Hand-over after the visit to the toy company

They supply a large retail chain that reopens prices every year, and they want a new lead item for its remote-control shelf: a 1:14 toy sports car that rises into a standing robot at one key press, goes back at the next, and drives in both shapes. Nothing is taken off or put on by hand. Standing, it must read as a figure with head, arms and legs. Lights front and rear, and a voice.

Volume is 100,000 a year. They aim at 13 USD ex works, without battery pack and handset, and will ask for a few percent less each year. So they dislike one-off bought parts and tools that make only one small thing when one tool could make two.

What they need:
- Standing height at least 275 mm, for the shelf.
- As a car, no more than 350 x 190 x 110 mm, mirrors included, for the tray.
- At most 1.2 kg with its pack.
- The change takes no more than 4 s. Either shape holds without drawing current.
- At least 0.7 m/s on a smooth floor.
- At least 25 minutes of play on their approved pack: 4.8 V NiMH, 700 mAh, flat, 58 x 51 x 15 mm, charged outside the toy.
- Children will force it by hand halfway through the change. That must not damage the drive.
- A finger caught by a closing part should feel no more than 10 N.
- Children will pick it up by the head or by one arm, so each must carry the whole toy.
- The battery door opens only with a tool, and its screw stays in the door, as the toy safety rules ask.

Use is indoors, dry, 0 to 40 °C, on floors with some dust and hair. It pairs with their 2.4 GHz handset, which is not part of this job.

Processes and suppliers are ours to choose.

---

**1. What has to be lifted, and by what**

I assume 1.0 kg with the pack. About 0.4 kg of it rises, on a mean arm of about 0.15 m: 0.4 × 9.81 × 0.15 = 0.6 N m at the legs' pivot. A child who lifts the toy by an arm puts 10 N on that arm.

**2. Getting 275 mm of robot out of a 350 mm car**

The simplest layout tips the whole front up on one hinge. The hinge sits 43 mm above the floor, with 188 mm of car ahead of it, so the robot stands about 231 mm high. Stretching the car to the tray's 350 mm still leaves it near 270 mm.

I use a four-bar instead: base, legs (169 mm from ankle to chest hinge), chest (78 mm) and a roof link (168 mm). The legs swing 98° and the roof 97.7°, so the chest tilts by less than 5°. The roof stands up behind the head and reaches 310 mm. The head is fixed to the roof link. Folded, it passes through a window in the leg frame into the hollow belly, which keeps the car about 95 mm high.

**3. One motor for the whole change**

Separate drives for legs, chest and two arms would take four geared motors, with leads across every joint. At 13 USD I use one. The four-bar moves the chest. A 10.3 mm crank on the roof link pushes a slider 14.9 mm, and two pushrods swing the arms out.

**4. Arms that are doors with wheels**

The tray is 190 mm wide, so the arms must fold away. A door on a single pin would turn its front wheel sideways. Two 75 mm bars per side form a parallelogram instead: the door moves 57 mm out and 48 mm forward without turning. The bars are cranked to pass inside the folded front wheels.

The crank only pushes the arms open. Tension springs shut them with about 0.06 N m each. The slider ties the arms together, so a finger behind one door feels both springs. It is squeezed hardest behind the nearly shut door, where the fore-and-aft lever is 75 × cos 80° = 13 mm: 2 × 0.06 / 0.013 = 9.2 N.

The bars are glass-filled nylon. Lifting by the middle of one door gives 10 N × 100 mm = 1,000 N mm, about half on each bar. The weaker one has a section modulus of 11.2 mm³ and sees 45 MPa. ABS would fail at about 40 MPa.

**5. Driving with the front wheels in the air**

Steered front wheels are useless once they hang from the arms. Two driven rear wheels steer by their speed difference, and a castor under the feet is the third point in both shapes. The front wheels turn freely, drawn 2.5 mm off the floor in the car. Two skids, 2.5 mm up behind the rear axle, catch the robot on a hard start.

Each rear wheel has a 130 motor and three 3:1 stages, 27:1. At 333 rpm a 52 mm tyre gives 0.9 m/s. Stall torque is 4.8 V × 1.6 A / 1,152 rad/s = 6.7 mN m, or about 0.1 N m at the wheel with 55 % efficiency. Smooth floor needs under 0.01 N m.

**6. Lift, hold and give way**

A 260 motor drives a worm (32:1), stages of 3.33 and 3, and a 12-tooth pinion on a 44-tooth-pitch sector: 1,173:1. A spur train would need a brake to hold a pose. This worm's lead angle is 4.8°, so flat that the legs should not drive it back.

| Lift torque | N m at the legs |
|---|---|
| Needed | 0.6 |
| Clutch slips, greased | about 0.9 to 1.1 |
| Motor stalled, at 30 % efficiency | about 3 |

The clutch must sit after the worm, or it protects nothing. On the ankle axis it would need 3.7 times the spring force, about 240 N. I put it on the last pinion's shaft: 66 N × 5.1 mm × tan 40° × 44/12 = 1.0 N m, for dogs of 30° and a friction angle of 10°. A steel shaft with collar and clip takes the spring's force, so the plastic case does not. At slip the sector's teeth carry 1.1 N m / 22 mm = 50 N over 8 mm, about 21 MPa in acetal.

Two limit switches trip about 14° early, and the lift runs on to moulded stops. The folded stop meets 1° early, so the nose settles on stops and not on its front tyres.

**7. Materials that keep it under 1.2 kg**

Frames, cases and panels are ABS. The legs weigh about 90 g; in zinc with the same walls they would add over 0.3 kg. Hood, rear shell and doors are 2.4 mm thick. Gears are acetal. The clutch disc is nylon, running on acetal. Mirrors are TPU and bend aside.

**8. Power and leads**

The flat pack lies in the tail behind a door with a captive M3 screw. One board carries the radio module, three motor bridges, voice amplifier and lamp switch. Each motor has its own resettable fuse. The headlight leads climb the right leg to a socket at the chest, with slack at both hinges. The tail lights sit on the bridge, so no lead ties the rear shell.

**Making**

- Injection moulding: all plastic pieces. The battery door's M3 hole is tapped afterwards. Pivot holes across the pull need slides; most walls have draft, and the larger frames and cases have rounded inside corners. One drive case and lid fit both sides, and one rim and one tyre tool serve all four wheels.
- Rubber moulding: tyres.
- Painting: the red outer pieces and the grey belly plate.
- Cold heading: hinge, pivot and stub pins, rear axles and clutch shaft, in 3 mm steel. The clutch shaft's groove is turned.
- Spring coiling: seven springs.
- Etching and reflow soldering: the main board.
- Bought: three motors, pack, speaker, three switches, LEDs, plain shafts and gear pins, bronze bushes, clip, captive screw with its insert, plugs, and 67 tapping screws, all 2.6 mm.

**Assembly**

1. Build the two drives and the lift as closed, greased units.
2. Fit castor, speaker, switch, feet and lift to the chassis.
3. Lay the lamp leads in the leg frame, screw on its shells, mesh the sector, slide in the ankle shaft and close the covers.
4. Drop in drives and springs; fit bridge and board.
5. Pin on the back member; fit rear shell and roof.
6. Build the chest with arms, slider and springs; pin it to legs and roof.
7. Plug in and screw on the hood, then fit the head.
8. Pin on the doors with their wheels. Fit the pack and its door.

For service, the battery needs one screw. Four from below hold the rear shell, but the roof must come off before it, so the board is a workshop job.

**Check**

- Standing height 275 mm: met, 310 mm.
- Car within 350 x 190 x 110 mm: met, about 314 x 167 x 95 mm over the mirrors.
- 1.2 kg: 1.0 kg estimated, to be weighed.
- Change in 4 s: about 2.5 s at 40°/s, to be tested under load.
- Holding without current: to be tested. The worm holds as long as its friction coefficient stays above 0.08, and greased acetal may come close to that. If it creeps, the worm needs a larger diameter, which makes its thread flatter.
- 0.7 m/s: 0.9 m/s calculated, to be tested.
- 25 minutes: 0.7 Ah / 1.1 A = 38 minutes calculated, to be tested.
- Forcing by hand: the clutch slips before the motor stalls; to be tested. It depends on grease, and dry it may hold to 1.7 N m. That puts 1.7 N m × 12/44 / 10.8 mm = 43 N on the clutch gear's teeth, about 47 MPa over 5.1 mm; their strength at 40 °C must be worked out before release.
- Finger force 10 N: 9.2 N calculated behind the shutting doors, to be tested. Missed under the legs as they come down: a dry clutch's 1.7 N m and the weight's 0.6 N m give 2.3 / 0.169 = 14 N at the chest hinge, and 46 N at 50 mm from the ankle axis. The roof link closes as hard, and hood, doors and front wheels come down with the legs, so before release all of these need soft contacts, on each side that closes in rising or folding, that reverse the lift before a finger feels 10 N.
- Lifting by head or arm: the bars see 45 MPa; the whole load path is to be tested.
- Battery door: met. Its cross-head screw needs a driver, and the 3 mm thread beyond the 2.2 mm waist cannot drop back through the door's tapped M3 hole.
- One key press each way, pairing, lights and voice: LEDs, speaker and leads are drawn. The board's circuit and software are not, and must be made and tried with their handset.
- 0 to 40 °C, dust and hair: not shown; lift, clutch and pack must be tried at both temperatures, and the axles with hair.
- 13 USD, and a few percent less each year: not costed; tools, bought parts and assembly must be priced first. The single lift motor, shared tools, headed pins and one size of tapping screw thread serve it.

Not acceptable: a hard 70 N pull across an open arm gives about 310 MPa and breaks the bars, and a child can be cut by the stumps. Before release, the bars must become high-strength aluminium that yields above 450 MPa, on steel shoulder pivots, and carrier and door must be strengthened to hold them under this pull. None of these changes is in the model yet: it still has the nylon bars with their present pivots, carrier and doors, and it also lacks the soft contacts that the finger check calls for.

Weak spots still open: the front tyres' 2.5 mm may shrink to 1 mm or less as joints settle and creep, so the folded stops must be raised if the tyres come near the floor. The castor must stay greased, or the folded car may not steer; whether its grease outlasts dust and hair is to be tested, and failing that its stem must get a dust seal.

design.py (build123d, millimetres) builds the pieces and their assembly, and ends with product, the parts list, where each made piece names the folder of its shop programs. Part 1 of 4:

FILE: design.py
"""1:14 radio-controlled sports car that rises into a robot.

Base, legs, chest and roof form a four-bar. Base, legs and roof link are drawn standing;
the chest, the arms and the doors are drawn in the folded car and placed from there.
Handed pieces are drawn for the left side (+x) and mirrored.
"""
import math
from functools import cache

from build123d import *


WALL, SKIN = 2.0, 2.4  # inner mouldings, and the painted panels
DRAFT = 1.0
COVE, ROOT = 0.9, 0.6  # radii of inside corners: between walls, and at the feet of ribs and posts
PIN = 3.0  # pivot pins and axles
PIN_RUN, PIN_TIGHT = 3.2, 2.97  # eyes that turn on a pin, and that grip its knurl
PIN_TIP, PIN_TIP_L = 2.5, 8  # the knurled end of an axle is thinner, and passes through its bearings untouched
SCREW_CLEAR, SCREW_PILOT, BOSS = 2.8, 2.1, 5.6  # for 2.6 tapping screws
PEG, PEG_HOLE = 2.1, 2.55  # loose pegs place the trim pieces, which are cemented on their backs

# ---- Axes, as (y, z)
TYRE_D, TYRE_W, RIM_D = 52, 20, 40
FRONT_CLEAR = 2.5  # the folded car runs on its castor, with the front tyres this far off the floor
REAR_AXLE, FRONT_AXLE = (-12, TYRE_D / 2), (-206, TYRE_D / 2 + FRONT_CLEAR)
WHEEL_FACE = 67.5  # outer face of the tyres from the middle plane
ANKLE = (-83, 43)
ROOF_ROOT = (-16, 77)
NOSE_PIN, COWL_PIN = (-251, 22.5), (-183.5, 61)  # in the folded car
LIFT = 98  # swing of the legs
FOLD_STOP = LIFT - 1  # the folded stops meet here; the links settle the rest of the way in their play and under their weight

# ---- Arms, as (x, y) in the folded car
SHOULDER = (36, -224)
BAR_OFFSET = (6, -8)  # from the upper bar's pins to the lower bar's
BAR, BAR_SHUT, BAR_SWING = 75, 80, 60
LEVER_ARM, LEVER_SHUT = 12, 75  # the pushrod's post on the upper bar
SLIDER_PIN = (30, -191.5)
TAIL_ARM, TAIL_SHUT, DOOR_HOOK = 9, 180, (27, -252)  # the door spring's posts on the upper bar and on the carrier
SPUR_ARM, SPUR_SHUT, SPUR_D = 7.5, 260, 4  # the upper bar's spur, opposite the elbow
CRANK_SHUT = -38  # the roof link's crank that moves the slider


def polar(origin, radius, degrees):
    return origin[0] + radius * math.cos(math.radians(degrees)), origin[1] + radius * math.sin(math.radians(degrees))


def heading(a, b):
    return math.degrees(math.atan2(b[1] - a[1], b[0] - a[0]))


def turned(point, origin, degrees):
    return polar(origin, math.dist(origin, point), heading(origin, point) + degrees)


def shifted(point, by):
    return point[0] + by[0], point[1] + by[1]


def knee_of(a, reach_a, b, reach_b):
    """Where two links from a and b meet, to the left of the line from a to b."""
    span = math.dist(a, b)
    return polar(a, reach_a, heading(a, b) + math.degrees(math.acos((reach_a**2 + span**2 - reach_b**2) / (2 * reach_a * span))))


NOSE_UP = turned(NOSE_PIN, ANKLE, -LIFT)
COWL_UP = knee_of(NOSE_UP, math.dist(NOSE_PIN, COWL_PIN), ROOF_ROOT, math.dist(ROOF_ROOT, COWL_PIN))
PITCH = heading(NOSE_PIN, COWL_PIN) - heading(NOSE_UP, COWL_UP)  # the chest's nose rises by this much
ROOF_SWING = (heading(ROOF_ROOT, COWL_PIN) - heading(ROOF_ROOT, COWL_UP)) % 360
COWL_REST = knee_of(turned(NOSE_UP, ANKLE, FOLD_STOP), math.dist(NOSE_PIN, COWL_PIN), ROOF_ROOT, math.dist(ROOF_ROOT, COWL_PIN))
ROOF_REST = (heading(ROOF_ROOT, COWL_REST) - heading(ROOF_ROOT, COWL_UP)) % 360  # the roof link's swing at the folded stops
CHEST = Pos(0, *NOSE_UP) * Rot(X=-PITCH) * Pos(0, -NOSE_PIN[0], -NOSE_PIN[1])
ELBOW, ELBOW_OPEN = polar(SHOULDER, BAR, BAR_SHUT), polar(SHOULDER, BAR, BAR_SHUT - BAR_SWING)
DOOR_SHIFT = (ELBOW_OPEN[0] - ELBOW[0], ELBOW_OPEN[1] - ELBOW[1])
LEVER, LEVER_OPEN = polar(SHOULDER, LEVER_ARM, LEVER_SHUT), polar(SHOULDER, LEVER_ARM, LEVER_SHUT - BAR_SWING)
TAIL_OPEN, SPUR_OPEN = polar(SHOULDER, TAIL_ARM, TAIL_SHUT - BAR_SWING), polar(SHOULDER, SPUR_ARM, SPUR_SHUT - BAR_SWING)
PUSHROD = math.dist(SLIDER_PIN, LEVER)
STROKE = SLIDER_PIN[1] - LEVER_OPEN[1] - math.sqrt(PUSHROD**2 - (LEVER_OPEN[0] - SLIDER_PIN[0]) ** 2)
CRANK = STROKE / (math.cos(math.radians(CRANK_SHUT)) - math.cos(math.radians(CRANK_SHUT - ROOF_SWING + PITCH)))
CRANK_PIN, CRANK_UP = polar(COWL_PIN, CRANK, CRANK_SHUT), polar(COWL_UP, CRANK, CRANK_SHUT - ROOF_SWING)


# ---- Sketches and features
def plane(axis, at):
    """Sketches lie in (y, z) across x, in (x, z) across y, and in (x, y) across z."""
    return {"x": Plane.YZ.offset(at), "y": Plane.XZ.offset(-at), "z": Plane.XY.offset(at)}[axis]


def unit(axis):
    return Vector(*(float(axis == name) for name in "xyz"))


def poly(points, radius=0):
    """A polygon; a third number in a point is that corner's own radius."""
    area = sum(a[0] * b[1] - b[0] * a[1] for a, b in zip(points, [*points[1:], points[0]]))
    points = points if area > 0 else points[::-1]
    edges, ends = [], []
    for before, here, after in zip([points[-1], *points], points, [*points[1:], points[0]]):
        r, at = here[2] if len(here) > 2 else radius, Vector(*here[:2])
        back, on = (Vector(*before[:2]) - at).normalized(), (Vector(*after[:2]) - at).normalized()
        half = math.radians(back.get_angle(on)) / 2
        if r and half < 1.55:
            a, b = at + back * (r / math.tan(half)), at + on * (r / math.tan(half))
            edges.append(Edge.make_three_point_arc(a, at + (back + on).normalized() * (r / math.sin(half) - r), b))
            ends.append((a, b))
        else:
            ends.append((at, at))
    edges += [Edge.make_line(a[1], b[0]) for a, b in zip(ends, [*ends[1:], ends[0]]) if (a[1] - b[0]).length > 1e-6]
    face = Face(Wire(edges))
    return face if face.normal_at().Z > 0 else -face


def both_sides(half):
    """The points of one half of an outline, and their mirror image."""
    return [*half, *((-p[0], *p[1:]) for p in half[::-1] if p[0])]


def flipped(points):
    return [(-p[0], *p[1:]) for p in points]


def rect(u0, u1, v0, v1, radius=0):
    return poly([(u0, v0), (u1, v0), (u1, v1), (u0, v1)], radius)


def disc(centre, d):
    return Face(Wire.make_circle(d / 2, Plane((*centre, 0))))


def hull(a, da, b, db):
    """Two circles and the tangents between them."""
    way = heading(a, b)
    lean = math.degrees(math.acos((da - db) / 2 / math.dist(a, b)))
    pa, pb = [polar(a, da / 2, way + t) for t in (lean, 180, -lean)], [polar(b, db / 2, way + t) for t in (-lean, 0, lean)]
    return Face(Wire([Edge.make_three_point_arc(*pa), Edge.make_line(pa[2], pb[0]), Edge.make_three_point_arc(*pb), Edge.make_line(pb[2], pa[0])]))


def band(points, width, radius=8):
    """A strip along a bent line."""
    ways = [heading(a, b) for a, b in zip(points, points[1:])]
    turns = list(zip([ways[0], *ways], [*ways, ways[-1]]))
    edge = lambda side: [(*polar(p, width / 2 / math.cos(math.radians(b - a) / 2), (a + b) / 2 + side * 90), radius * (a != b)) for p, (a, b) in zip(points, turns)]
    return poly(edge(1) + edge(-1)[::-1])


def arch(centre, d, foot, lean=1.5):
    """A round-topped lug or slot from its foot's level, widening toward the foot."""
    way = math.copysign(1, centre[1] - foot)
    a, b = polar(centre, d / 2, way * lean), polar(centre, d / 2, 180 - way * lean)
    spread = abs(a[1] - foot) * math.tan(math.radians(lean))
    feet = (b[0] - spread, foot), (a[0] + spread, foot)
    face = Face(Wire([Edge.make_three_point_arc(a, polar(centre, d / 2, way * 90), b), Edge.make_line(b, feet[0]), Edge.make_line(*feet), Edge.make_line(feet[1], a)]))
    return face if face.normal_at().Z > 0 else -face


def prism(axis, outline, start, end, draft=DRAFT):
    """An outline drawn out along an axis; it narrows from start to end by the draft."""
    base = plane(axis, start)
    solid = Solid.extrude(base * outline.face(), unit(axis) * (end - start))
    if draft:
        way = unit(axis) * math.copysign(1, end - start)
        walls = [f for f in solid.faces() if abs(f.normal_at().dot(way)) < 0.5]
        solid = solid.draft(walls, Plane(base.origin, z_dir=way), draft)
    return solid


def pad(axis, outlines, start, end, draft=DRAFT, mode=Mode.ADD):
    add([prism(axis, o, start, end, draft) for o in (outlines if isinstance(outlines, list) else [outlines])], mode=mode)


def pocket(axis, outlines, mouth, floor, draft=DRAFT):
    pad(axis, outlines, mouth, floor, draft, Mode.SUBTRACT)


def posts(axis, places, d, start, end, draft=DRAFT):
    pad(axis, [disc(p, d) for p in places], start, end, draft)


def holes(axis, places, d, mouth, floor, draft=0):
    pocket(axis, [disc(p, d) for p in places], mouth, floor, draft)


def pilots(axis, places, mouth, floor):
    """Cored holes for the tapping screws."""
    holes(axis, places, SCREW_PILOT, mouth, floor, 0.6)


def seats(axis, places, d, mouth, floor, grip=3):
    """Holes that guide a pin in a tapered lead and grip it at the far end."""
    neck = floor + math.copysign(grip, mouth - floor)
    holes(axis, places, d + 0.12, neck, mouth, -0.6)
    holes(axis, places, d, neck, floor)


def lead_ins(axis, places, d, mouth, inward):
    """Countersinks that lead a pin into its bore."""
    holes(axis, places, d + 1.2, mouth - inward * 0.15, mouth + inward * 0.5, 45)


def cross_bores(places, d, face):
    """A bore through a left and a right lug, with a lead-in at their outer faces."""
    end = [(d / 2, face - 0.45), (d / 2 + 0.6, face + 0.15), (d / 2, face + 0.15), (d / 2, face + 1), (0, face + 1)]
    bore = spindle([*end, *((r, -z) for r, z in end[::-1])])
    add([Pos(0, *place) * Rot(Y=90) * bore for place in places], mode=Mode.SUBTRACT)


def thinned(rise):
    """What each face of a lug has lost to its draft, so far from its root."""
    return abs(rise) * math.tan(math.radians(0.6))


def lug(across, side_view, a, b, axis, root, tip, draft=0.6):
    """A web between a and b across one axis; it thins along the pull axis, from root to tip."""
    span = (min(a, b), max(a, b))
    section = rect(*span, -400, 400) if "xyz".replace(axis, "")[0] == across else rect(-400, 400, *span)
    return prism(across, side_view, span[0] - 1, span[1] + 1, 0) & prism(axis, section, root, tip, draft)


def inside_corners(shape):
    """The edges at which two faces meet in a sharp inside corner."""
    sides = {}
    for face in shape.faces():
        for edge in face.edges():
            sides.setdefault(edge, []).append((face.normal_at(edge @ 0.5), edge % 0.5))
    shared = ((edge, *both) for edge, both in sides.items() if len(both) == 2)
    return [edge for edge, (first, along), (second, _) in shared if first.cross(along).dot(second) > 0 and first.get_angle(second) > 20]


def cove(builder, radius, where=lambda at: True):
    """Rounds the inside corners that the piece has so far, or those whose middle lies where asked."""
    fillet([edge for edge in inside_corners(builder.part) if where(edge.center())], radius)


def rounded(solid, axis, base, radius):
    """The solid with all its edges rounded but those of its base."""
    return solid.solid().fillet(radius, [edge for edge in solid.edges() if abs(edge.center().dot(unit(axis)) - base) > 1e-3])


def hollow(axis, outline, mouth, floor, radius=COVE, draft=DRAFT):
    """A pocket with rounded corners."""
    add(rounded(prism(axis, outline, mouth, floor, draft), axis, mouth, radius), mode=Mode.SUBTRACT)


def trim(axis, outline, parting, reach):
    """Cuts a plate and what stands on it back to an outline, with draft both ways from the parting."""
    add(prism(axis, outline, parting, parting + reach, 0.55) + prism(axis, outline, parting, parting - reach, 0.55), mode=Mode.INTERSECT)


def spindle(profile):
    """A body of revolution about z from its (radius, z) outline."""
    return Solid.revolve(Plane.XZ * poly(profile), 360, Axis.Z)


def mirrored(shape):
    with BuildPart() as other:
        add(shape)
        mirror(about=Plane.YZ, mode=Mode.REPLACE)
    return other.part


def pairs(*places):
    return [(side * u, v) for u, v in places for side in (1, -1)]


# ---- Sculpted panels: rows of points, one row a section
def flat_of(row):
    return (row[len(row) // 2] - row[0]).cross(row[-1] - row[0]).normalized()


def sunk(rows, depth):
    """The rows moved inward, each in its own plane, so that the wall measures depth square to the skin."""
    rows = [[Vector(p) for p in row] for row in rows]
    if not depth:
        return rows
    moved = []
    for i, row in enumerate(rows):
        line = []
        for j, p in enumerate(row):
            steps = [(b - a).normalized() for a, b in zip(row[max(j - 1, 0):j + 1], row[max(j - 1, 0) + 1:j + 2])]
            along = (steps[0] + steps[-1]).normalized()
            normal = along.cross(rows[min(i + 1, len(rows) - 1)][j] - rows[max(i - 1, 0)][j]).normalized()
            inward = flat_of(row).cross(along)
            line.append(p + inward * (depth / max(abs(normal.dot(inward)), 0.6) / max(along.dot(steps[0]), 0.8)))
        moved.append(line)
    return moved


def paces(rows):
    steps = [sum(math.dist(tuple(row[j]), tuple(row[j + 1])) for row in rows) / len(rows) for j in range(len(rows[0]) - 1)]
    return [sum(steps[:j]) for j in range(len(steps) + 1)]


def curve(row, pace, creases):
    stops = [0, *creases, len(row) - 1]
    return [Edge.make_line(row[a], row[b]) if b == a + 1 else Edge.make_spline(row[a:b + 1], parameters=pace[a:b + 1]) for a, b in zip(stops, stops[1:])]


def filled(rows, depth, axis, base, creases=(), ruled=False):
    """The solid under a panel, depth below its skin, down to the plane at base."""
    wires, way = [], unit(axis)
    for row in sunk(rows, depth):
        down = way - flat_of(row) * flat_of(row).dot(way)
        feet = [p + down * ((base - p.dot(way)) / down.dot(way)) for p in (row[-1], row[0])]
        corners = [row[-1], *feet, row[0]]
        wires.append(Wire([*curve(row, paces(rows), creases), *(Edge.make_line(a, b) for a, b in zip(corners, corners[1:]) if (a - b).length > 1e-4)]))
    return Solid.make_loft(wires, ruled)


def layer(rows, top, bottom, creases=(), ruled=False):
    """The layer of a panel between two depths below its skin."""
    pace = paces(rows)
    return Solid.make_loft([Wire([*curve(a, pace, creases), Edge.make_line(a[-1], b[-1]), *curve(b, pace, creases), Edge.make_line(b[0], a[0])])
                            for a, b in zip(sunk(rows, top), sunk(rows, bottom))], ruled)


def horseshoe(centre, way, fan, flanks):
    """Rows round one end of the car: (angle, (radius, z) ...) about an upright axis, then (y, (x, z) ...) along the flank."""
    half = [[(r * math.sin(math.radians(a)), centre + way * r * math.cos(math.radians(a)), z) for r, z in profile] for a, *profile in fan]
    half += across_y(flanks)
    half.insert(-1, [tuple((Vector(a) + Vector(b)) / 2) for a, b in zip(*half[-2:])])  # steadies the end
    return [flipped(row) for row in half[:0:-1]] + half


def across_y(rows, whole=False):
    return [[(x, y, z) for x, z in (both_sides(profile[::-1]) if whole else profile)] for y, *profile in rows]


def across_z(rows, whole=False):
    """Level rows; the first and the last lean by the draft toward the pull along y."""
    out = []
    for k, (z, *profile) in enumerate(rows):
        profile = both_sides(profile[::-1]) if whole else profile
        lean = 0.03 * ((k == 0) - (k == len(rows) - 1))
        out.append([(x, y, z + lean * abs(y - profile[0][1])) for x, y in profile])
    return out


def left_and_right(*shapes):
    return [s for shape in shapes for s in (shape, shape.mirror(Plane.YZ))]


def patch(rows, top, bottom, axis, outlines, start, end, creases=(), ruled=False, draft=0):
    """The part of a layer that lies within outlines, seen along an axis."""
    sheet = layer(rows, top, bottom, creases, ruled)
    return [s for o in (outlines if isinstance(outlines, list) else [outlines]) for s in (sheet & prism(axis, o, start, end, draft)).solids()]


def recess(body, axis, outlines, start, end):
    """Sinks outlines into a panel, down to the body that lies under its skin."""
    add(Compound([prism(axis, outline, start, end, 0) for outline in outlines]) - body, mode=Mode.SUBTRACT)


def under(body, axis, places, d, tip, root, draft=-DRAFT):
    """Bosses or pegs that stand from a panel: they end inside the body that lies under its skin."""
    return [s for p in places for s in (prism(axis, disc(p, d), tip, root, draft) & body).solids()]


def grown(points, by):
    """An outline's corners moved outward."""
    turn = math.copysign(90, sum(a[0] * b[1] - b[0] * a[1] for a, b in zip(points, [*points[1:], points[0]])))
    out = []
    for before, here, after in zip([points[-1], *points], points, [*points[1:], points[0]]):
        a = heading(before, here)
        bend = (heading(here, after) - a + 180) % 360 - 180
        out.append((*polar(here, by / math.cos(math.radians(bend) / 2), a + bend / 2 - turn), *here[2:]))
    return out


# ---- Skins
HOOD = horseshoe(-212, -1, [
    (0, (6, 63.5), (30, 59), (43, 56), (51.5, 53), (55.5, 48), (57.3, 36), (58, 24), (58.5, 10)),
    (18, (6, 63.5), (30, 59.5), (44, 56.2), (53, 52.8), (57.3, 47.7), (59.3, 36), (60, 24), (60.5, 10)),
    (36, (6, 63.5), (30, 61), (46, 57.3), (56.5, 52.8), (61.2, 47.5), (63.6, 36), (64.4, 24), (65, 10)),
    (54, (6, 63.5), (30, 62.3), (47, 59.5), (58.5, 54.5), (63.6, 48.5), (66, 36.5), (66.8, 24), (67.3, 10)),
    (72, (6, 64), (30, 63.6), (48, 62.5), (59.5, 58), (65, 51), (67.2, 38), (67.8, 24), (68.2, 10)),
    (90, (6, 64.5), (30, 65), (48, 65.2), (60, 62), (66, 54.5), (68.2, 40), (68.8, 25), (69.4, 10))], [
    (-193, (6, 65.5), (30, 66.2), (48, 66.8), (59.5, 64.3), (65.8, 56), (68.3, 41), (68.9, 25), (69.5, 10)),
    (-174, (6, 66), (30, 66.5), (47.5, 67.5), (58, 65.6), (64.5, 57), (67.8, 41), (68.5, 25), (68.9, 10)),
    (-155, (6, 66.5), (30, 66.8), (47, 67.8), (57, 66), (63.5, 57), (67.3, 41), (68.2, 25), (68.7, 10))])
TAIL = horseshoe(-8, 1, [
    (0, (6, 90), (22, 85), (34, 77), (41, 69), (45, 65), (48, 61), (49.3, 46), (49.8, 30), (50.3, 10)),
    (22, (6, 90), (23, 85), (36, 76), (43.5, 68), (48, 64.5), (51.3, 60.5), (52.6, 46), (53.1, 30), (53.6, 10)),
    (44, (6, 90), (26, 85), (41, 74.5), (50, 65.5), (57, 62.5), (60.9, 58.5), (62.6, 46), (63.2, 30), (63.9, 10)),
    (62, (6, 90.5), (28, 86), (44, 75), (54, 65.5), (62.5, 63), (69, 58), (71.6, 46), (72.3, 30), (73.1, 10)),
    (76, (6, 91), (28, 87.5), (43, 78), (53, 68), (62, 65.5), (68.5, 60.5), (71.3, 48), (72.2, 30), (73, 10)),
    (90, (6, 91.5), (28, 88.7), (43, 80.5), (52.5, 70.5), (61, 67), (67.5, 62.5), (70, 49), (70.9, 30), (71.7, 10))], [
    (-28, (6, 93), (28, 91), (43, 85), (52.5, 73.5), (59.5, 68), (66.5, 62.5), (69.3, 48), (70.3, 30), (71.1, 10)),
    (-50, (6, 93), (28, 91.5), (44, 87), (53, 76), (58.5, 68.5), (65, 61), (68, 46), (69.1, 30), (69.9, 10)),
    (-73, (6, 92), (28, 90.5), (44, 86), (53, 76), (57.5, 68), (62.5, 59), (66.3, 45), (67.7, 30), (68.3, 10)),
    (-97, (6, 90), (28, 88.5), (43, 84), (52, 75), (56, 67.5), (60.5, 58), (64.3, 44), (66.3, 30), (67.3, 10))])
ROOF_FOLDED = across_y([
    (-252, (0, 58.8), (12, 58.6), (24, 57.6), (36, 55.8), (46, 53), (58, 48)),
    (-240, (0, 61.6), (12, 61.5), (24, 61.1), (36, 60), (46, 58), (58, 53.6)),
    (-228, (0, 63.7), (12, 63.7), (24, 63.7), (36, 63.2), (46, 62), (58, 58)),
    (-205, (0, 66.6), (12, 66.7), (24, 67), (36, 67.2), (46, 66.8), (58, 63.5)),
    (-184, (0, 69.3), (12, 69.2), (24, 68.9), (36, 68.4), (46, 67.5), (57.5, 63)),
    (-164, (0, 77), (13, 76.5), (26, 75.2), (39, 72.6), (48, 69.3), (57, 61.5)),
    (-142, (0, 84.5), (14, 84), (28, 82.2), (40, 78.3), (49, 71.5), (56.5, 60)),
    (-118, (0, 91), (14, 90.4), (28, 88.5), (40, 84), (49, 75), (56.5, 61)),
    (-92, (0, 94), (14, 93.4), (28, 91.5), (40, 86.8), (49, 77), (56.5, 62)),
    (-66, (0, 94.6), (14, 94), (28, 92.2), (41, 87.6), (50, 78), (57, 63)),
    (-38, (0, 93.8), (14, 93.3), (28, 91.5), (41, 86.6), (50, 77), (57, 63)),
    (-23, (0, 93), (14, 92.4), (28, 90.4), (41, 85.1), (50, 75.8), (57, 62.3)),
    (-8, (0, 91.8), (14, 91.2), (28, 88.8), (41, 83), (50, 74), (57, 61))], whole=True)
ROOF = [[(x, *turned((y, z), ROOF_ROOT, -ROOF_SWING)) for x, y, z in row] for row in ROOF_FOLDED]
DOOR = across_y([
    (-192, (55, 67), (62.5, 57), (67.5, 46), (68.7, 36), (68.3, 26), (67.3, 20), (68.7, 17), (68.7, 11)),
    (-160, (55, 68), (62, 58), (67, 47), (68.2, 37), (67.3, 27), (65.5, 21), (68.2, 17.5), (68.2, 11)),
    (-126, (55.3, 69.5), (62, 59.5), (66.6, 48.5), (67.6, 40), (65, 30), (63.5, 24), (67.6, 19.5), (67.6, 11)),
    (-92, (55.6, 71), (62.3, 60.5), (66.6, 50), (67.2, 43), (63, 33), (62, 27), (67, 22), (67, 11)),
    (-58, (56, 72.5), (63, 61.5), (67, 51), (67.2, 45), (62, 36), (61, 30), (66.6, 24), (66.6, 11))])
DOOR_CREASES = (3, 5, 6)
LEG_BACK = -73  # the leg shells lie on their frame here
LEG_X = 21.5  # each leg's middle
SHIN = across_z([  # about the leg's middle
    (34, (0, -89), (4.5, -88), (9, -82), (9.5, LEG_BACK)),
    (39, (0, -91.5), (5.7, -90), (10.7, -83), (11.2, LEG_BACK)),
    (52, (0, -91.2), (6.2, -89.7), (11.7, -83), (12.2, LEG_BACK)),
    (66, (0, -91.2), (6.6, -89.7), (12.4, -83), (12.9, LEG_BACK)),
    (76, (0, -90.6), (6.6, -89.2), (12.4, -83), (12.9, LEG_BACK)),
    (83, (0, -87.4), (5.8, -86.2), (10.8, -81), (11.3, LEG_BACK))], whole=True)
SHIN_CREASES = (1, 5)
THIGH = across_z([
    (92, (13.5, LEG_BACK), (13.8, -80), (17, -85), (22, -86), (27, -85), (30.7, -80), (31, LEG_BACK)),
    (100, (11, LEG_BACK), (11.3, -82), (15, -88.5), (21.5, -89.5), (28, -88), (34.7, -81), (35, LEG_BACK)),
    (121, (8.7, LEG_BACK), (9, -82), (13, -88), (20, -89.5), (28, -87.5), (35.7, -81), (36, LEG_BACK)),
    (143, (8, LEG_BACK), (8.3, -81), (12, -86), (20, -87), (28, -85.5), (35.4, -80), (35.7, LEG_BACK)),
    (188, (8, LEG_BACK), (8.3, -80), (12, -84), (20, -85), (29, -83), (36.7, -77.5), (37, LEG_BACK))])
THIGH_CREASES = (1, 2, 3, 4, 5)
BELLY = across_z([
    (132, (0, -87.5), (8, -86.5), (16, -85), (24, -83), (31, -80), (35, LEG_BACK)),
    (146, (0, -91.5), (8, -90.5), (17, -89), (25, -86.5), (32, -82), (36, LEG_BACK)),
    (166, (0, -94.5), (9, -93.3), (18, -90.7), (26, -87), (33, -82), (37, LEG_BACK)),
    (186, (0, -95), (9, -93.8), (18, -91), (27, -86.5), (34, -81), (38, LEG_BACK)),
    (202, (0, -93.5), (9, -92.5), (18, -90), (27, -85.5), (34, -80.5), (38, LEG_BACK)),
    (217, (0, -90), (9, -89.3), (18, -87.5), (27, -84), (34, -80), (38, LEG_BACK))], whole=True)
HEAD_SPLIT = -27
FACE = across_z([
    (251, (0, -46.5), (1.8, -45.5), (3.6, -41), (5.8, -35), (7, HEAD_SPLIT)),
    (258, (0, -47.8), (3.6, -46), (7.4, -41.6), (10, -35), (10.8, HEAD_SPLIT)),
    (267, (0, -48), (6, -46.6), (11.4, -42.2), (14.7, -35), (15.6, HEAD_SPLIT)),
    (276, (0, -48), (7, -46.8), (12.5, -42.5), (15.7, -35), (16.4, HEAD_SPLIT)),
    (284, (0, -47.3), (7, -46), (12.2, -42), (15.2, -35), (16, HEAD_SPLIT)),
    (290, (0, -43.3), (5.5, -42.3), (9.4, -39), (11.6, -33.5), (12.3, HEAD_SPLIT)),
    (294.5, (0, -35), (3, -34.5), (5, -32.7), (6.2, -30), (6.6, HEAD_SPLIT))], whole=True)
SKULL = across_z([
    (251, (0, -20), (2.5, -20.4), (5, -22), (6.4, -24.3), (7, HEAD_SPLIT)),
    (258, (0, -16.5), (4.3, -17.1), (8, -19.5), (10.1, -23.2), (10.8, HEAD_SPLIT)),
    (267, (0, -12.3), (6.5, -13.3), (11.6, -16.7), (14.8, -22), (15.6, HEAD_SPLIT)),
    (276, (0, -11.5), (7, -12.5), (12.3, -16), (15.6, -21.6), (16.4, HEAD_SPLIT)),
    (284, (0, -13), (6.7, -14), (12, -17.3), (15.2, -22), (16, HEAD_SPLIT)),
    (290, (0, -17), (5.2, -17.7), (9.2, -20), (11.6, -23.4), (12.3, HEAD_SPLIT)),
    (294.5, (0, -22), (3, -22.4), (5, -23.5), (6.2, -25.2), (6.6, HEAD_SPLIT))], whole=True)
FRONT_BRIM = across_z([  # the helmet's skirt, over the brow and the ears
    (284.3, (0, -48.5), (7.5, -47.2), (13.3, -43), (16.7, -35.5), (17.8, HEAD_SPLIT)),
    (285.3, (0, -48.4), (7.5, -47.1), (13.2, -42.9), (16.6, -35.5), (17.7, HEAD_SPLIT)),
    (291.5, (0, -40), (4.5, -39.2), (7.8, -36.5), (9.3, -32.3), (9.9, HEAD_SPLIT))], whole=True)
REAR_BRIM = across_z([
    (284.3, (0, -11.6), (7.4, -12.7), (13.3, -16.3), (16.9, -21.6), (17.8, HEAD_SPLIT)),
    (285.3, (0, -11.7), (7.4, -12.8), (13.2, -16.4), (16.8, -21.6), (17.7, HEAD_SPLIT)),
    (291.5, (0, -19.5), (4.2, -20), (7.4, -21.7), (9.3, -24.3), (9.9, HEAD_SPLIT))], whole=True)


# ---- Gears: acetal, 20 degree involutes
PINION, WHEEL, SHIFT = 12, 36, 0.3
FINE, MEDIUM, COARSE = 0.5, 0.6, 1.0  # modules
GEAR_PIN, GEAR_BORE = 2.0, 2.2
WORM_WHEEL, LIFT_WHEEL, SECTOR = 32, 40, 44  # teeth
WORM_D, WORM_TURNS = 6, 6
WORM_THINNING = 0.09  # for backlash, and for the slant of the thread between the wheel's straight teeth
DRIVE_STEP, DRIVE_RISE = FINE * (PINION + WHEEL) / 2, 28  # the drive's shafts lie on one rising line
DRIVE_MOTOR = polar(REAR_AXLE, 3 * DRIVE_STEP, DRIVE_RISE)
CLUTCH_AXIS = polar(ANKLE, COARSE * (PINION + SECTOR) / 2, -14)
LIFT_GEAR_AXIS = polar(CLUTCH_AXIS, MEDIUM * (PINION + WHEEL) / 2, -40)
WORM_WHEEL_AXIS = polar(LIFT_GEAR_AXIS, FINE * (PINION + LIFT_WHEEL) / 2, 25)
WORM_Z = WORM_WHEEL_AXIS[1] + (FINE * WORM_WHEEL + WORM_D) / 2
SECTOR_FIRST, SECTOR_TEETH = -122, 16
CLUTCH_JOURNAL, CLUTCH_DOGS, CLUTCH_LIFT = 6.4, 6, 1.3
SPLINE_ROOT, SPLINE_W, SPLINE_END = 5.4, 2.2, 27.2
CLUTCH_SEATS, CAP_SPIGOT, SPIGOT_D = (17.9, 29.1), 25, 8.1  # the spring lies between the disc and the cap
DOG_HIGH, DOG_RAMP = 0.7, 30
CLUTCH_SHAFT_X, CLUTCH_COLLAR, CLIP_X = (-10, 36), -4, 31.1  # collar and clip of the steel shaft take the spring's force
CLIP = (2.3, 6, 0.6)  # DIN 6799: groove, outside, thickness
PINION_GRIP, WORM_GRIP = 6.3, 8.1  # the motor shafts bottom in blind bores


def tooth_edges(count, module, shift, first=0, teeth=None):
    """Flanks, tips and roots of the teeth from the angle first on; each is thinned by 0.1 module for backlash."""
    pitch = count * module / 2
    base, root, tip = pitch * math.cos(math.radians(20)), pitch - (1.25 - shift) * module, pitch + (1 + shift) * module
    involute = lambda r: math.tan(a := math.acos(min(base / r, 1))) - a
    half = lambda r: math.degrees((math.pi / 2 + 2 * shift * math.tan(math.radians(20)) - 0.1) / count + involute(pitch) - involute(r))
    low, edges, centre = max(base, root), [], (0, 0)
    for k in range(teeth or count):
        at = first + k * 360 / count
        rise, fall = ([polar(centre, r, at + side * half(r)) for r in (root, low, (low + tip) / 2, tip)] for side in (-1, 1))
        edges += [Edge.make_three_point_arc(*rise[1:]), Edge.make_line(rise[3], fall[3]), Edge.make_three_point_arc(*fall[:0:-1])]
        if low > root:
            edges += [Edge.make_line(rise[0], rise[1]), Edge.make_line(fall[1], fall[0])]
        edges.append(Edge.make_line(fall[0], polar(centre, root, at + 360 / count - half(root))))
    return edges


def toothed(count, module, shift=None):
    return Face(Wire(tooth_edges(count, module, (SHIFT if count == PINION else -SHIFT) if shift is None else shift)))


def meshed(turn, centre, count, other_centre, other_count):
    """The angle at which the other gear's teeth fall into this one's gaps."""
    way = heading(centre, other_centre)
    return way + 180 - (turn - way) * count / other_count + 180 / other_count


def dish(outer, inner, face, floor):
    """Cores a wheel out between its hub and its rim."""
    pocket("z", disc((0, 0), outer) - disc((0, 0), inner), face, floor, 0)


def shaft_bore(d, low, high, lead=0.25, waist=None):
    """A long bore widens by its draft to both ends from a land at its waist."""
    land = (low, high) if waist is None else (waist - 1.4, waist + 1.4)
    first, last = (d / 2 + abs(end - z) * math.tan(math.radians(0.6)) for end, z in zip((low, high), land))
    middle = [] if waist is None else [(d / 2, z) for z in land]
    add(spindle([(0, low), (first + lead, low), (first, low + lead), *middle, (last, high - lead), (last + lead, high), (0, high)]), mode=Mode.SUBTRACT)


def make_motor_pinion():
    with BuildPart() as gear:
        pad("z", toothed(PINION, FINE), 0, 3.6, 0)
        posts("z", [(0, 0)], 4.4, 3.6, PINION_GRIP + 1.1)
        holes("z", [(0, 0)], GEAR_PIN - 0.08, 0, PINION_GRIP)
        lead_ins("z", [(0, 0)], GEAR_PIN - 0.4, 0, 1)
    return gear.part


def make_drive_gear():
    with BuildPart() as gear:
        pad("z", toothed(WHEEL, FINE), 0, 3, 0)
        dish(14, 8, 0, 1.2)
        pad("z", toothed(PINION, FINE), 3, 7.2, 0)
        shaft_bore(GEAR_BORE, 0, 7.2)
    return gear.part


def make_axle_gear():
    with BuildPart() as gear:
        pad("z", toothed(WHEEL, FINE), 0, 3.5, 0)
        dish(14, 7, 3.5, 1.8)
        posts("z", [(0, 0)], 5, 0, -3, 0.5)
        shaft_bore(PIN_TIGHT, -3, 3.5)
    return gear.part


def make_worm():
    lead, flank = math.pi * FINE, math.tan(math.radians(20))
    root, tip = WORM_D / 2 - 1.25 * FINE, WORM_D / 2 + FINE
    half = lambda r: 360 / lead * (lead / 4 - WORM_THINNING / 2 - (r - WORM_D / 2) * flank)
    side = lambda way: [polar((0, 0), r, way * half(r)) for r in (root + (tip - root) * k / 6 for k in range(7))]
    section = Face(Wire([Edge.make_spline([Vector(p) for p in side(-1)]), Edge.make_three_point_arc(side(-1)[-1], (tip, 0), side(1)[-1]),
                         Edge.make_spline([Vector(p) for p in side(1)[::-1]]), Edge.make_three_point_arc(side(1)[0], (-root, 0), side(-1)[0])]))
    with BuildPart() as worm:
        turn = Solid.extrude_linear_with_rotation(section, (0, 0, 0), (0, 0, lead), 360)
        with Locations(*[(0, 0, k * lead) for k in range(WORM_TURNS)]):
            add(turn)
        for end, way in ((0, 1), (WORM_TURNS * lead, -1)):  # the thread runs out in a chamfer
            add(spindle([(root - 0.3, end - way * 0.1), (tip + 0.2, end - way * 0.1), (tip + 0.2, end + way * 1.3)]), mode=Mode.SUBTRACT)
        holes("z", [(0, 0)], GEAR_PIN - 0.08, 0, WORM_GRIP)
        lead_ins("z", [(0, 0)], GEAR_PIN - 0.4, 0, 1)
    return worm.part


def make_worm_wheel():
    with BuildPart() as gear:
        pad("z", toothed(WORM_WHEEL, FINE, 0), -2, 2, 0)
        dish(12.4, 6, -2, 0)
        posts("z", [(0, 0)], 4.8, 2, 4.6, 0)
        pad("z", toothed(PINION, FINE), 2, 10, 0)
        shaft_bore(GEAR_BORE - 0.05, -2, 10, waist=2)
    return gear.part


def make_lift_gear():
    with BuildPart() as gear:
        pad("z", toothed(LIFT_WHEEL, FINE), 5.8, 9.8, 0)
        dish(16, 8, 5.8, 7.8)
        posts("z", [(0, 0)], 5, 5.8, -2)
        pad("z", toothed(PINION, MEDIUM), 9.8, 16, 0)
        shaft_bore(GEAR_BORE - 0.05, -2, 16, waist=9)
    return gear.part


def splined(play=0):
    """Four splines: the clutch disc slides on them under torque."""
    half = (SPLINE_W + play) / 2
    root, tip = ((math.sqrt(((d + play) / 2) ** 2 - half**2), half) for d in (SPLINE_ROOT, CLUTCH_JOURNAL))
    edges = []
    for turn in range(0, 360, 90):
        a, b, c, d, e = (turned(p, (0, 0), turn) for p in ((root[0], -half), (tip[0], -half), tip, root, root[::-1]))
        edges += [Edge.make_line(a, b), Edge.make_three_point_arc(b, polar((0, 0), (CLUTCH_JOURNAL + play) / 2, turn), c),
                  Edge.make_line(c, d), Edge.make_three_point_arc(d, polar((0, 0), (SPLINE_ROOT + play) / 2, turn + 45), e)]
    return Face(Wire(edges))


def make_lift_pinion():
    with BuildPart() as gear:
        pad("z", toothed(PINION, COARSE), -4, 4, 0)
        dish(7.8, 5.6, -4, -1.2)
        posts("z", [(0, 0)], 7.7, 4, 10.3, 0.6)
        posts("z", [(0, 0)], CLUTCH_JOURNAL + 0.05, 10.3, 15.4, 0.6)
        pad("z", splined(-0.1), 15.4, SPLINE_END, 0.6)
        shaft_bore(PIN_RUN - 0.08, -4, SPLINE_END, 0.1, waist=13)
    return gear.part


def dogs(face, play=0):
    """The clutch's ridges ride up against the spring's 66 N at 1.1 N m on the legs: 0.9 in fresh grease, 1.7 when dry."""
    crest, foot, top = 0.4 + play, 0.4 + play + (DOG_HIGH + 0.1) / math.tan(math.radians(DOG_RAMP)), face + DOG_HIGH + play
    ridge = prism("x", poly([(-foot, face - 0.1), (foot, face - 0.1), (crest, top), (-crest, top)]), 4.3 - 10 * play, 5.9 + 20 * play, 0)
    return [ridge.rotate(Axis.Z, k * 360 / CLUTCH_DOGS) for k in range(CLUTCH_DOGS)]


def make_clutch_gear():
    with BuildPart() as gear:
        pad("z", toothed(WHEEL, MEDIUM), 10.3, 15.4, 0)
        dish(16.6, 10, 10.3, 13.2)
        add(dogs(15.4))
        shaft_bore(CLUTCH_JOURNAL + 0.17, 10.3, 15.4, 0.1)
    return gear.part


def make_clutch_disc():
    with BuildPart() as disk:
        posts("z", [(0, 0)], 12, CLUTCH_SEATS[0], 15.4)
        posts("z", [(0, 0)], SPIGOT_D, CLUTCH_SEATS[0], CAP_SPIGOT - CLUTCH_LIFT)
        add(dogs(15.4, 0.03), mode=Mode.SUBTRACT)
        pocket("z", splined(0.05), 15.4, CAP_SPIGOT, 0)
    return disk.part


def make_clutch_cap():
    with BuildPart() as cap:
        posts("z", [(0, 0)], 11.5, CLUTCH_SEATS[1], CLIP_X)
        posts("z", [(0, 0)], SPIGOT_D, CLUTCH_SEATS[1], CAP_SPIGOT)
        pocket("z", splined(-0.1), CAP_SPIGOT, SPLINE_END + 0.3, 0)  # it turns with the disc, so that the spring rubs on neither
        shaft_bore(PIN_RUN, SPLINE_END + 0.3, CLIP_X, 0.15)
    return cap.part


SECTOR_W, SECTOR_HUB, COVER_W = 8, 4.6, 8.6
COVER_D, COVER_END = (25.4, 21.6), 238  # the end of the ankle cover stops the folded legs
TONGUE = (-77.5, -73, 67)  # the sector's tongue in the leg frame: front, back, top


def make_sector():
    teeth = tooth_edges(SECTOR, COARSE, -SHIFT, SECTOR_FIRST, SECTOR_TEETH)
    rim = Wire(teeth)
    start, end = sorted((rim.start_point(), rim.end_point()), key=lambda p: p.X)
    front, back, top = (TONGUE[0] - ANKLE[0], TONGUE[1] - ANKLE[0], TONGUE[2] - ANKLE[1])
    corners = [end, (back, 8), (back, top), (front, top), (front, 8), (-2, 5), (-5, 1), start]
    with BuildPart() as sector:
        pad("z", Face(Wire([*teeth, *(Edge.make_line(a, b) for a, b in zip(corners, corners[1:]))])), -SECTOR_W / 2, SECTOR_W / 2, 0)
        web = (disc((0, 0), 36) & poly([(-3, 0), (8.5, 5.5), (21, 0), (21, -21), (-9.8, -21)])) - disc((0, 0), 9)
        for way in (1, -1):
            pocket("z", web, way * SECTOR_W / 2, way * 1.2, 0)
        # the round ankle cover between the shins
        cover = poly([polar((0, 0), 1, COVER_END), (-2.2, 15), (-15, 15), (-15, -15), polar((0, 0), 17, COVER_END)])
        pad("z", disc((0, 0), 24) & cover, -1.2, 1.2, 0)
        for way in (1, -1):
            pad("z", (disc((0, 0), COVER_D[0]) - disc((0, 0), COVER_D[1])) & cover, 0, way * COVER_W, 0.6)
            posts("z", [(0, 0)], 8, 0, way * SECTOR_HUB, 0.6)
        shaft_bore(ANKLE_SHAFT + 0.1, -SECTOR_HUB, SECTOR_HUB, waist=0)
    return sector.part


# ---- Base
FLOOR, FLOOR_TOP = 10.5, 13
FLOOR_PLAN = [(4, 39.2), (32, 38.3), (42, 35.4), (60, 25.5), (60, 17), (45, 17), (45, -42.5), (66, -42.5), (64.3, -88), (47, -88), (47, -100)]
SUPPORT, SUPPORT_D, SUPPORT_TOP = (0, -81), 105, 18
CROSSBAR_X, CROSSBAR_FRONT, CROSSBAR_BACK, CROSSBAR_TOP = 56, -106, -93.6, 29.5
CASTOR, CASTOR_TRAIL, ROLLER_D = (0, -118), 8.5, 10  # the castor swivels under the support's boss
ROLLER_DISH = (3.15, 1.6)  # the middle and the floor of the ring in each flank in which the gate's vestige is sunk
ROLLER, FORK_X = (CASTOR[1] + CASTOR_TRAIL, ROLLER_D / 2), (2.9, 6.1)
STEM_HEAD, STEM_BEARING, BOSS_TOP = 18, (12.3, 17.7), 18.5
SKID_X, SKID_Z = (34.8, 37.2), 2.5  # two tail skids catch the robot on a hard start
ANKLE_SHAFT, ANKLE_SHAFT_L = 4, 90
COVER_SCREW, FOOT_SCREW = (41.8, -91.2), (20.5, -111)
BAY_X, BAY_Y, BAY_TOP, BAY_WALL = 29.6, (-20, 36), 28.3, 1.7  # for a flat pack of four AA cells
BAY_PLAN = [(-BAY_X, BAY_Y[1]), (BAY_X, BAY_Y[1]), (BAY_X, BAY_Y[0]), (-17.5, BAY_Y[0]), (-17.5, -35), (-BAY_X, -35)]
PACK, LEAD_WAY, DOOR_SCREW, DOOR_TABS = (58, 51, 15), (-23.5, -29), (24, -25.5), (-16, 16)
TROUGH = [(-19, FLOOR), (-28.4, FLOOR), (-28.3, 16.9), (-26.4, 18.6), (-19, 18.6)]  # ahead of the pack, for its plug and socket
TROUGH_X, SOCKET_AT = (-18, 18), (-1, -24.2, FLOOR + 3)
DOOR_UNDER, DOOR_INSERT = FLOOR - 1.8, (14.7, 18.7)
SHELL_SCREWS = [(57.5, -50, 57), (56.3, 20.5, 38)]  # x, y and the top of the well
BRIDGE, BRIDGE_POSTS = 57, [(22, -8), (-22, -8), (0, 32.5)]
SPEAKER_AT, SWITCH_AT = (39.5, -61), (-40, -58)
LIFT_EARS, LIFT_EAR_Z, RIB_TOP = [(-18.3, -45), (23.8, -42.5)], 20, 17.4
DRIVE_IN, DRIVE_SPLIT, DRIVE_OUT, DRIVE_R = 31.8, 45, 46.5, 11.7  # the drive case, from the middle plane
SLEEVE_D, TRUNNION_D, TRUNNION_X = 23.2, 4.4, (49.2, 52.4)
TYRE_ROOM = REAR_AXLE[0] + TYRE_D / 2 + 1.5  # nothing of the chassis stands nearer behind the tread
REAR_SPRING_X, REAR_TRAVEL, DRIVE_SEAT = 38.4, 2, 15.3  # the spring sits so far above the axle
BUSH, BUSH_X = (PIN + 0.04, 5, 3), (DRIVE_IN + 1.4, 51.5)  # sintered bronze: bore, outside, length; and where each begins
DRIVE_PIN_L, DRIVE_PIN_X = 12, (32, 34.2)  # the pins of the first and the second gear lie shut in between case and lid
BOARD_Z, BOARD_SCREWS = 62, pairs((20, 1.5), (20, 23))
ROOT_LUG = (26.5, 30)
LED_D, TAIL_LED, TAIL_LED_Y = 3, (27, 55), 30.5  # the tail lights sit on the bridge, so that no lead ties the rear body


def wells(*kinds):
    """Pairs of hollow posts whose screws go in from below; each kind is (place, top, foot)."""
    spots = [(spot, top, foot) for place, top, foot in kinds for spot in pairs(place)]
    add([prism("z", disc(spot, 8.8 + (top - foot) * 0.02), foot, top, 0.6) for spot, top, foot in spots])
    add([prism("z", disc(spot, 5.5 + (top - FLOOR) * 0.02), FLOOR, top - WALL, 0.6) + prism("z", disc(spot, SCREW_CLEAR), top - WALL, top, 0) for spot, top, _ in spots], mode=Mode.SUBTRACT)


def crossbar(x0, x1, top, back=CROSSBAR_BACK):
    front, shoulder = CROSSBAR_FRONT, 23
    side = poly([(front - 0.2, 0), (front + 0.2, shoulder), (front + 0.2 + (top - shoulder) * 1.5, top), (back - 0.3, top), (back + 0.2, 0)])
    return lug("x", side, x0, x1, "z", FLOOR, top + 1, DRAFT)


def crossbar_room(x0, x1, top, back=CROSSBAR_BACK):
    """The hollow in one length of the crossbar; where this is narrow, the slope runs on to the back."""
    front, back, shoulder, top = CROSSBAR_FRONT + WALL + 0.2, back - WALL - 0.3, 22, top - WALL
    crest = front + (top - shoulder) * 1.5
    roof = [(crest, top), (back, top)] if back - crest > 2 * COVE else [(back, shoulder + (back - front) / 1.5)]
    side = poly([(front - 0.4, 0), (front, shoulder), *roof, (back + 0.5, 0)])
    return rounded(lug("x", side, x0 + WALL, x1 - WALL, "z", FLOOR, top + 2, DRAFT), "z", FLOOR, COVE)


def tab_windows():
    """The battery door hooks in here; the edges lean for the mould's shut-off."""
    return [prism("z", rect(x - 5.1, x + 5.1, BAY_Y[1] - 0.8, BAY_Y[1] + 4.7), BAY_TOP + BAY_WALL, FLOOR_TOP, 3) for x in DOOR_TABS]

def battery_bay():
    """The bay and its trough from above, on a piece of floor."""
    with BuildPart() as bay:
        pad("z", rect(-36, 36, -40, 42), FLOOR, FLOOR_TOP)
        pad("z", poly(grown(BAY_PLAN, BAY_WALL + 0.2), 2 * COVE), FLOOR_TOP, BAY_TOP + BAY_WALL, 0.6)
        add(lug("x", poly([(-21, FLOOR_TOP), (-30, FLOOR_TOP), (-29.9, 17.5, 2), (-27, 20.2, 2), (-21, 20.2)]), TROUGH_X[0], TROUGH_X[1] + 3, "z", FLOOR_TOP, 21))
        cove(bay, COVE)
        posts("z", BRIDGE_POSTS, 7.4, BAY_TOP + BAY_WALL, BRIDGE, 0.8)
        pad("z", rect(-5.15, 5.15, DRIVE_MOTOR[0] - 1.3, DRIVE_MOTOR[0] + 1.3), BAY_TOP + BAY_WALL, DRIVE_MOTOR[1] + 1, 0.6)  # keeps the drive motors in their sleeves
        cove(bay, ROOT)
        pilots("z", BRIDGE_POSTS, BRIDGE, BRIDGE - 7)
        holes("z", BRIDGE_POSTS, 4.2, BAY_TOP, BRIDGE - 8.5, 0.8)
        holes("z", [LEAD_WAY], 3.2, BAY_TOP, BAY_TOP + BAY_WALL)  # the socket's leads are knotted above it
    return bay.part


def half_round():
    """The support under the feet, with the castor's bearing in its boss."""
    with BuildPart() as support:
        pad("z", disc(SUPPORT, SUPPORT_D) & rect(-60, 60, -140, CROSSBAR_FRONT + 1), FLOOR, SUPPORT_TOP)
        hollow("z", disc(SUPPORT, SUPPORT_D - 13) & rect(-60, 60, -140, CROSSBAR_FRONT - 0.3), SUPPORT_TOP, FLOOR_TOP + 0.9)
        hollow("z", (disc(SUPPORT, SUPPORT_D - 4) - disc(SUPPORT, SUPPORT_D - 9)) & rect(-60, 60, -140, CROSSBAR_FRONT - 2), FLOOR, SUPPORT_TOP - WALL)
        posts("z", [CASTOR], 15, FLOOR_TOP, BOSS_TOP)
        holes("z", [CASTOR], 10.1, BOSS_TOP, STEM_BEARING[1])
        pocket("z", disc(CASTOR, 28.4) & rect(-20, 20, CASTOR[1] - 10, CROSSBAR_FRONT - 0.6), FLOOR, FLOOR + 0.9)
        holes("z", [CASTOR], 11.2, FLOOR, STEM_BEARING[0], DRAFT)
        hollow("z", disc(CASTOR, 11) - disc(CASTOR, 6.8), STEM_BEARING[0], STEM_BEARING[1] - WALL)
        holes("z", [CASTOR], PIN_RUN, *STEM_BEARING)
        lead_ins("z", [CASTOR], PIN_RUN - 0.3, STEM_BEARING[1], -1)
    return support.part


def make_chassis():
    y, z = DRIVE_MOTOR
    ribs, rib_ends = (-16.35, 21.25), (CROSSBAR_BACK - 1, TROUGH[1][0] + 0.4)
    with BuildPart() as chassis:
        # the floor and its rims; it is thickened and ribbed where it takes the lift's torque
        pad("z", rect(-75, 75, -105, 45), FLOOR, FLOOR_TOP)
        pad("z", rect(*ribs, *rib_ends), FLOOR_TOP, FLOOR_TOP + 0.9)
        posts("z", [SPEAKER_AT], 31.2, FLOOR_TOP, 16.5)
        pad("z", [rect(x - 0.85, x + 0.85, *rib_ends) for x in ribs], FLOOR_TOP, RIB_TOP)
        pad("z", [rect(x, end, -82.9, -81.2) for x, end in zip(ribs, (-63.5, 63.5))], FLOOR_TOP, RIB_TOP)
        for rim, top in (([(30, 35.8), (41.7, 34), (47, 31.2)], 29), ([(65, -46), (63.4, -86)], 21)):
            add(left_and_right(prism("z", band(rim, 1.9), FLOOR_TOP, top, 0.6)))
        cove(chassis, ROOT, lambda at: at.Z < FLOOR_TOP + 1 and min(abs(at.Y - end) for end in rib_ends) > 0.1)
        add(battery_bay())
        trim("z", poly(both_sides(FLOOR_PLAN)), FLOOR, BRIDGE)
        skid = poly([(19, FLOOR), (29, SKID_Z, 4), (35, SKID_Z, 2), (36.2, FLOOR)])
        add([half_round(), *left_and_right(lug("x", skid, *SKID_X, "z", FLOOR, 0, DRAFT))])
        # crossbar, with a gap behind it for the sector
        add([crossbar(-34, 34, 25.5, -99), *left_and_right(crossbar(6, 34, 25.5), crossbar(33, CROSSBAR_X, CROSSBAR_TOP))])
        add([crossbar_room(-9, 9, 25.5, -99), *left_and_right(crossbar_room(7.5, 34, 25.5), crossbar_room(33, CROSSBAR_X, CROSSBAR_TOP - 1, -94))], mode=Mode.SUBTRACT)
        wells((COVER_SCREW, CROSSBAR_TOP, FLOOR_TOP), (FOOT_SCREW, 16, FLOOR_TOP))
        pad("z", [rect(s * 38.6, s * 41.2, -88.6, -85) for s in (1, -1)], FLOOR_TOP, CROSSBAR_TOP - 0.5, 0.6)  # webs
        pad("z", [rect(s * 18.5, s * 22.5, -107.6, -105) for s in (1, -1)], FLOOR_TOP, 16)
        add(left_and_right(lug("x", arch(ANKLE, 6.6, FLOOR_TOP, 2), 37.9, 41.7, "z", FLOOR_TOP, 47)))
        cross_bores([ANKLE], ANKLE_SHAFT + 0.2, 41.7 - thinned(ANKLE[1] - FLOOR_TOP))
        # the battery bay from below
        hollow("z", poly(grown(BAY_PLAN, 0.2)), FLOOR, BAY_TOP, draft=0.6)
        add(rounded(lug("x", poly(TROUGH), *TROUGH_X, "z", FLOOR, 20), "z", FLOOR, ROOT), mode=Mode.SUBTRACT)
        pad("z", [rect(x, x + 1.2, -29, -27.3) for x in (SOCKET_AT[0] - 11.5, SOCKET_AT[0] + 0.3)], 18, FLOOR + 0.5)  # ribs at both ends of the socket
        pad("z", [rect(x - 0.7, x + 0.7, BAY_Y[0] + PACK[1] + 0.3, BAY_Y[1] + 1) for x in (-7, 7)], BAY_TOP + 0.5, FLOOR_TOP + 1, 0.6)  # ribs behind the pack
        add(tab_windows(), mode=Mode.SUBTRACT)
        pad("z", arch(DOOR_SCREW, 8, BAY_Y[0] - 1), FLOOR_TOP, DOOR_INSERT[1])
        holes("z", [DOOR_SCREW], 3.96, *DOOR_INSERT[::-1])  # the screw draws the insert onto a ledge
        holes("z", [DOOR_SCREW], 3.2, FLOOR, DOOR_INSERT[0])
        # seats of the drives, the lift case and the rear shell
        cradle = poly([(y - 15, BAY_TOP + 1), (y + 15, BAY_TOP + 1), (y + 14, z + 2), (y - 14, z + 2)]) - arch(DRIVE_MOTOR, SLEEVE_D + 0.3, z + 9)
        fork = poly([(TYRE_ROOM, FLOOR_TOP), (y + 9, FLOOR_TOP), (y + 5.5, z + 5), (TYRE_ROOM + 0.35, z + 5)]) - arch(DRIVE_MOTOR, TRUNNION_D + 0.2, z + 9)
        pad("z", [rect(s * 44, s * 53, TYRE_ROOM - 0.2, 18) for s in (1, -1)], FLOOR, FLOOR_TOP)
        add(left_and_right(lug("x", cradle, 28.2, 31.2, "z", BAY_TOP + 1, z + 9), lug("x", fork, TRUNNION_X[0] - 0.3, TRUNNION_X[1] + 0.3, "z", FLOOR_TOP, z + 9)))
        posts("z", pairs((REAR_SPRING_X, REAR_AXLE[0])), 4, FLOOR_TOP, REAR_AXLE[1] - DRIVE_R)
        posts("z", LIFT_EARS, BOSS + 0.4, FLOOR_TOP, LIFT_EAR_Z)
        pilots("z", LIFT_EARS, LIFT_EAR_Z, FLOOR_TOP - 0.3)
        wells(*(((x, y), top, FLOOR) for x, y, top in SHELL_SCREWS))
        # switch frame, speaker seat and grille
        x, y = SWITCH_AT
        pad("z", rect(x - 8, x + 8, y - 5.1, y + 5.1), FLOOR_TOP, 16)
        seat = prism("z", disc(SPEAKER_AT, 28.2), 16.5, 14, 0) + rounded(prism("z", disc(SPEAKER_AT, 24), 14, FLOOR_TOP), "z", 14, ROOT)
        add([seat, prism("z", rect(x - 6.4, x + 6.4, y - 3.5, y + 3.5), 16, FLOOR_TOP, 0)], mode=Mode.SUBTRACT)
        grille = [SPEAKER_AT, *(polar(SPEAKER_AT, r, k * 360 / n) for r, n in ((4.7, 6), (9.4, 12)) for k in range(n))]
        pocket("z", [rect(x - 4.5, x + 4.5, y - 2, y + 2), *(disc(p, 3) for p in grille)], FLOOR, FLOOR_TOP, 0)
    return chassis.part


def make_roller():
    r = ROLLER_D / 2
    with BuildPart() as roller:
        flank = [(0, 2.6), (2.4, 2.6), (2.6, ROLLER_DISH[1]), (3.7, ROLLER_DISH[1]), (3.8, 2.2), (r - 0.3, 2.2, 0.8)]
        add(spindle([*flank, (r + 0.02, 0, 2), *((x, -z, *more) for x, z, *more in flank[::-1])]))
        shaft_bore(PIN_RUN, -2.6, 2.6)
    return roller.part


FORK_SPLIT = 9.4


def make_castor_fork():
    inner, outer = FORK_X
    y, shoulder = CASTOR[1], STEM_HEAD - STUB_PIN_L + PIN_TIP_L
    plan = [(inner, y + 2.9), (inner, y + 12), (outer, y + 12), (outer, y + 2.5, 3), (2.4, y - 3.2, 2)]
    side = poly([(y - 4, FORK_SPLIT), (y - 4, 5), (y - 1.5, 2.6), (y + 8, 2), (y + 11.6, 2, 3), (y + 11.8, FORK_SPLIT)])
    with BuildPart() as fork:
        add(prism("z", poly(both_sides(plan)), FORK_SPLIT, 1, 0.6) & prism("x", side, -7, 7, 0))
        posts("z", [CASTOR], 5.6, FORK_SPLIT, shoulder)
        holes("z", [CASTOR], PIN_TIP - 0.03, shoulder, shoulder - PIN_TIP_L)
        lead_ins("z", [CASTOR], PIN_TIP, shoulder, -1)
        cross_bores([ROLLER], PIN_TIGHT, outer - thinned(FORK_SPLIT - ROLLER[1]))
    return fork.part


def make_castor_cap():
    """Its pip rests on the head of the stem, so that the castor swivels lightly under load; stem and pip are greased."""
    seat, head = STEM_BEARING[1], STEM_HEAD + PIN_HEAD[1]
    with BuildPart() as cap:
        add(spindle([(0, head), (0.6, head), (1.1, head + 0.3), (2.9, head + 0.3), (3, seat), (5, seat), (4.9, head + 1.8, 0.8), (0, head + 1.8)]))
    return cap.part


def make_battery_door():
    rear = BAY_Y[1]
    with BuildPart() as door:
        pad("z", poly([(-32, rear + 1.5), (32, rear + 1.5), (32, -30.5), (-14, -30.5), (-16, -37.5), (-32, -37.5)], 2), FLOOR, DOOR_UNDER)
        pad("z", [rect(x - 0.7, x + 0.7, -17, 28) for x in (-21, -7, 7, 21)], FLOOR, FLOOR_TOP)  # ribs under the pack
        for x in DOOR_TABS:
            pad("x", poly([(rear - 1.8, FLOOR), (rear - 0.1, FLOOR), (rear - 0.1, FLOOR_TOP + 0.1), (rear + 2, FLOOR_TOP + 0.1), (rear + 2, FLOOR_TOP + 1.5), (rear - 1.7, FLOOR_TOP + 1.5)]), x - 3.5, x + 3.5, 0)
            pocket("z", rect(x - 3.7, x + 3.7, rear - 0.1, rear + 3), DOOR_UNDER, FLOOR, 0)  # the mould reaches the hook through here
        holes("z", [DOOR_SCREW], CAPTIVE_M, DOOR_UNDER, FLOOR)  # tapped M3: the waisted screw is turned through it, and stays in the door
    return door.part
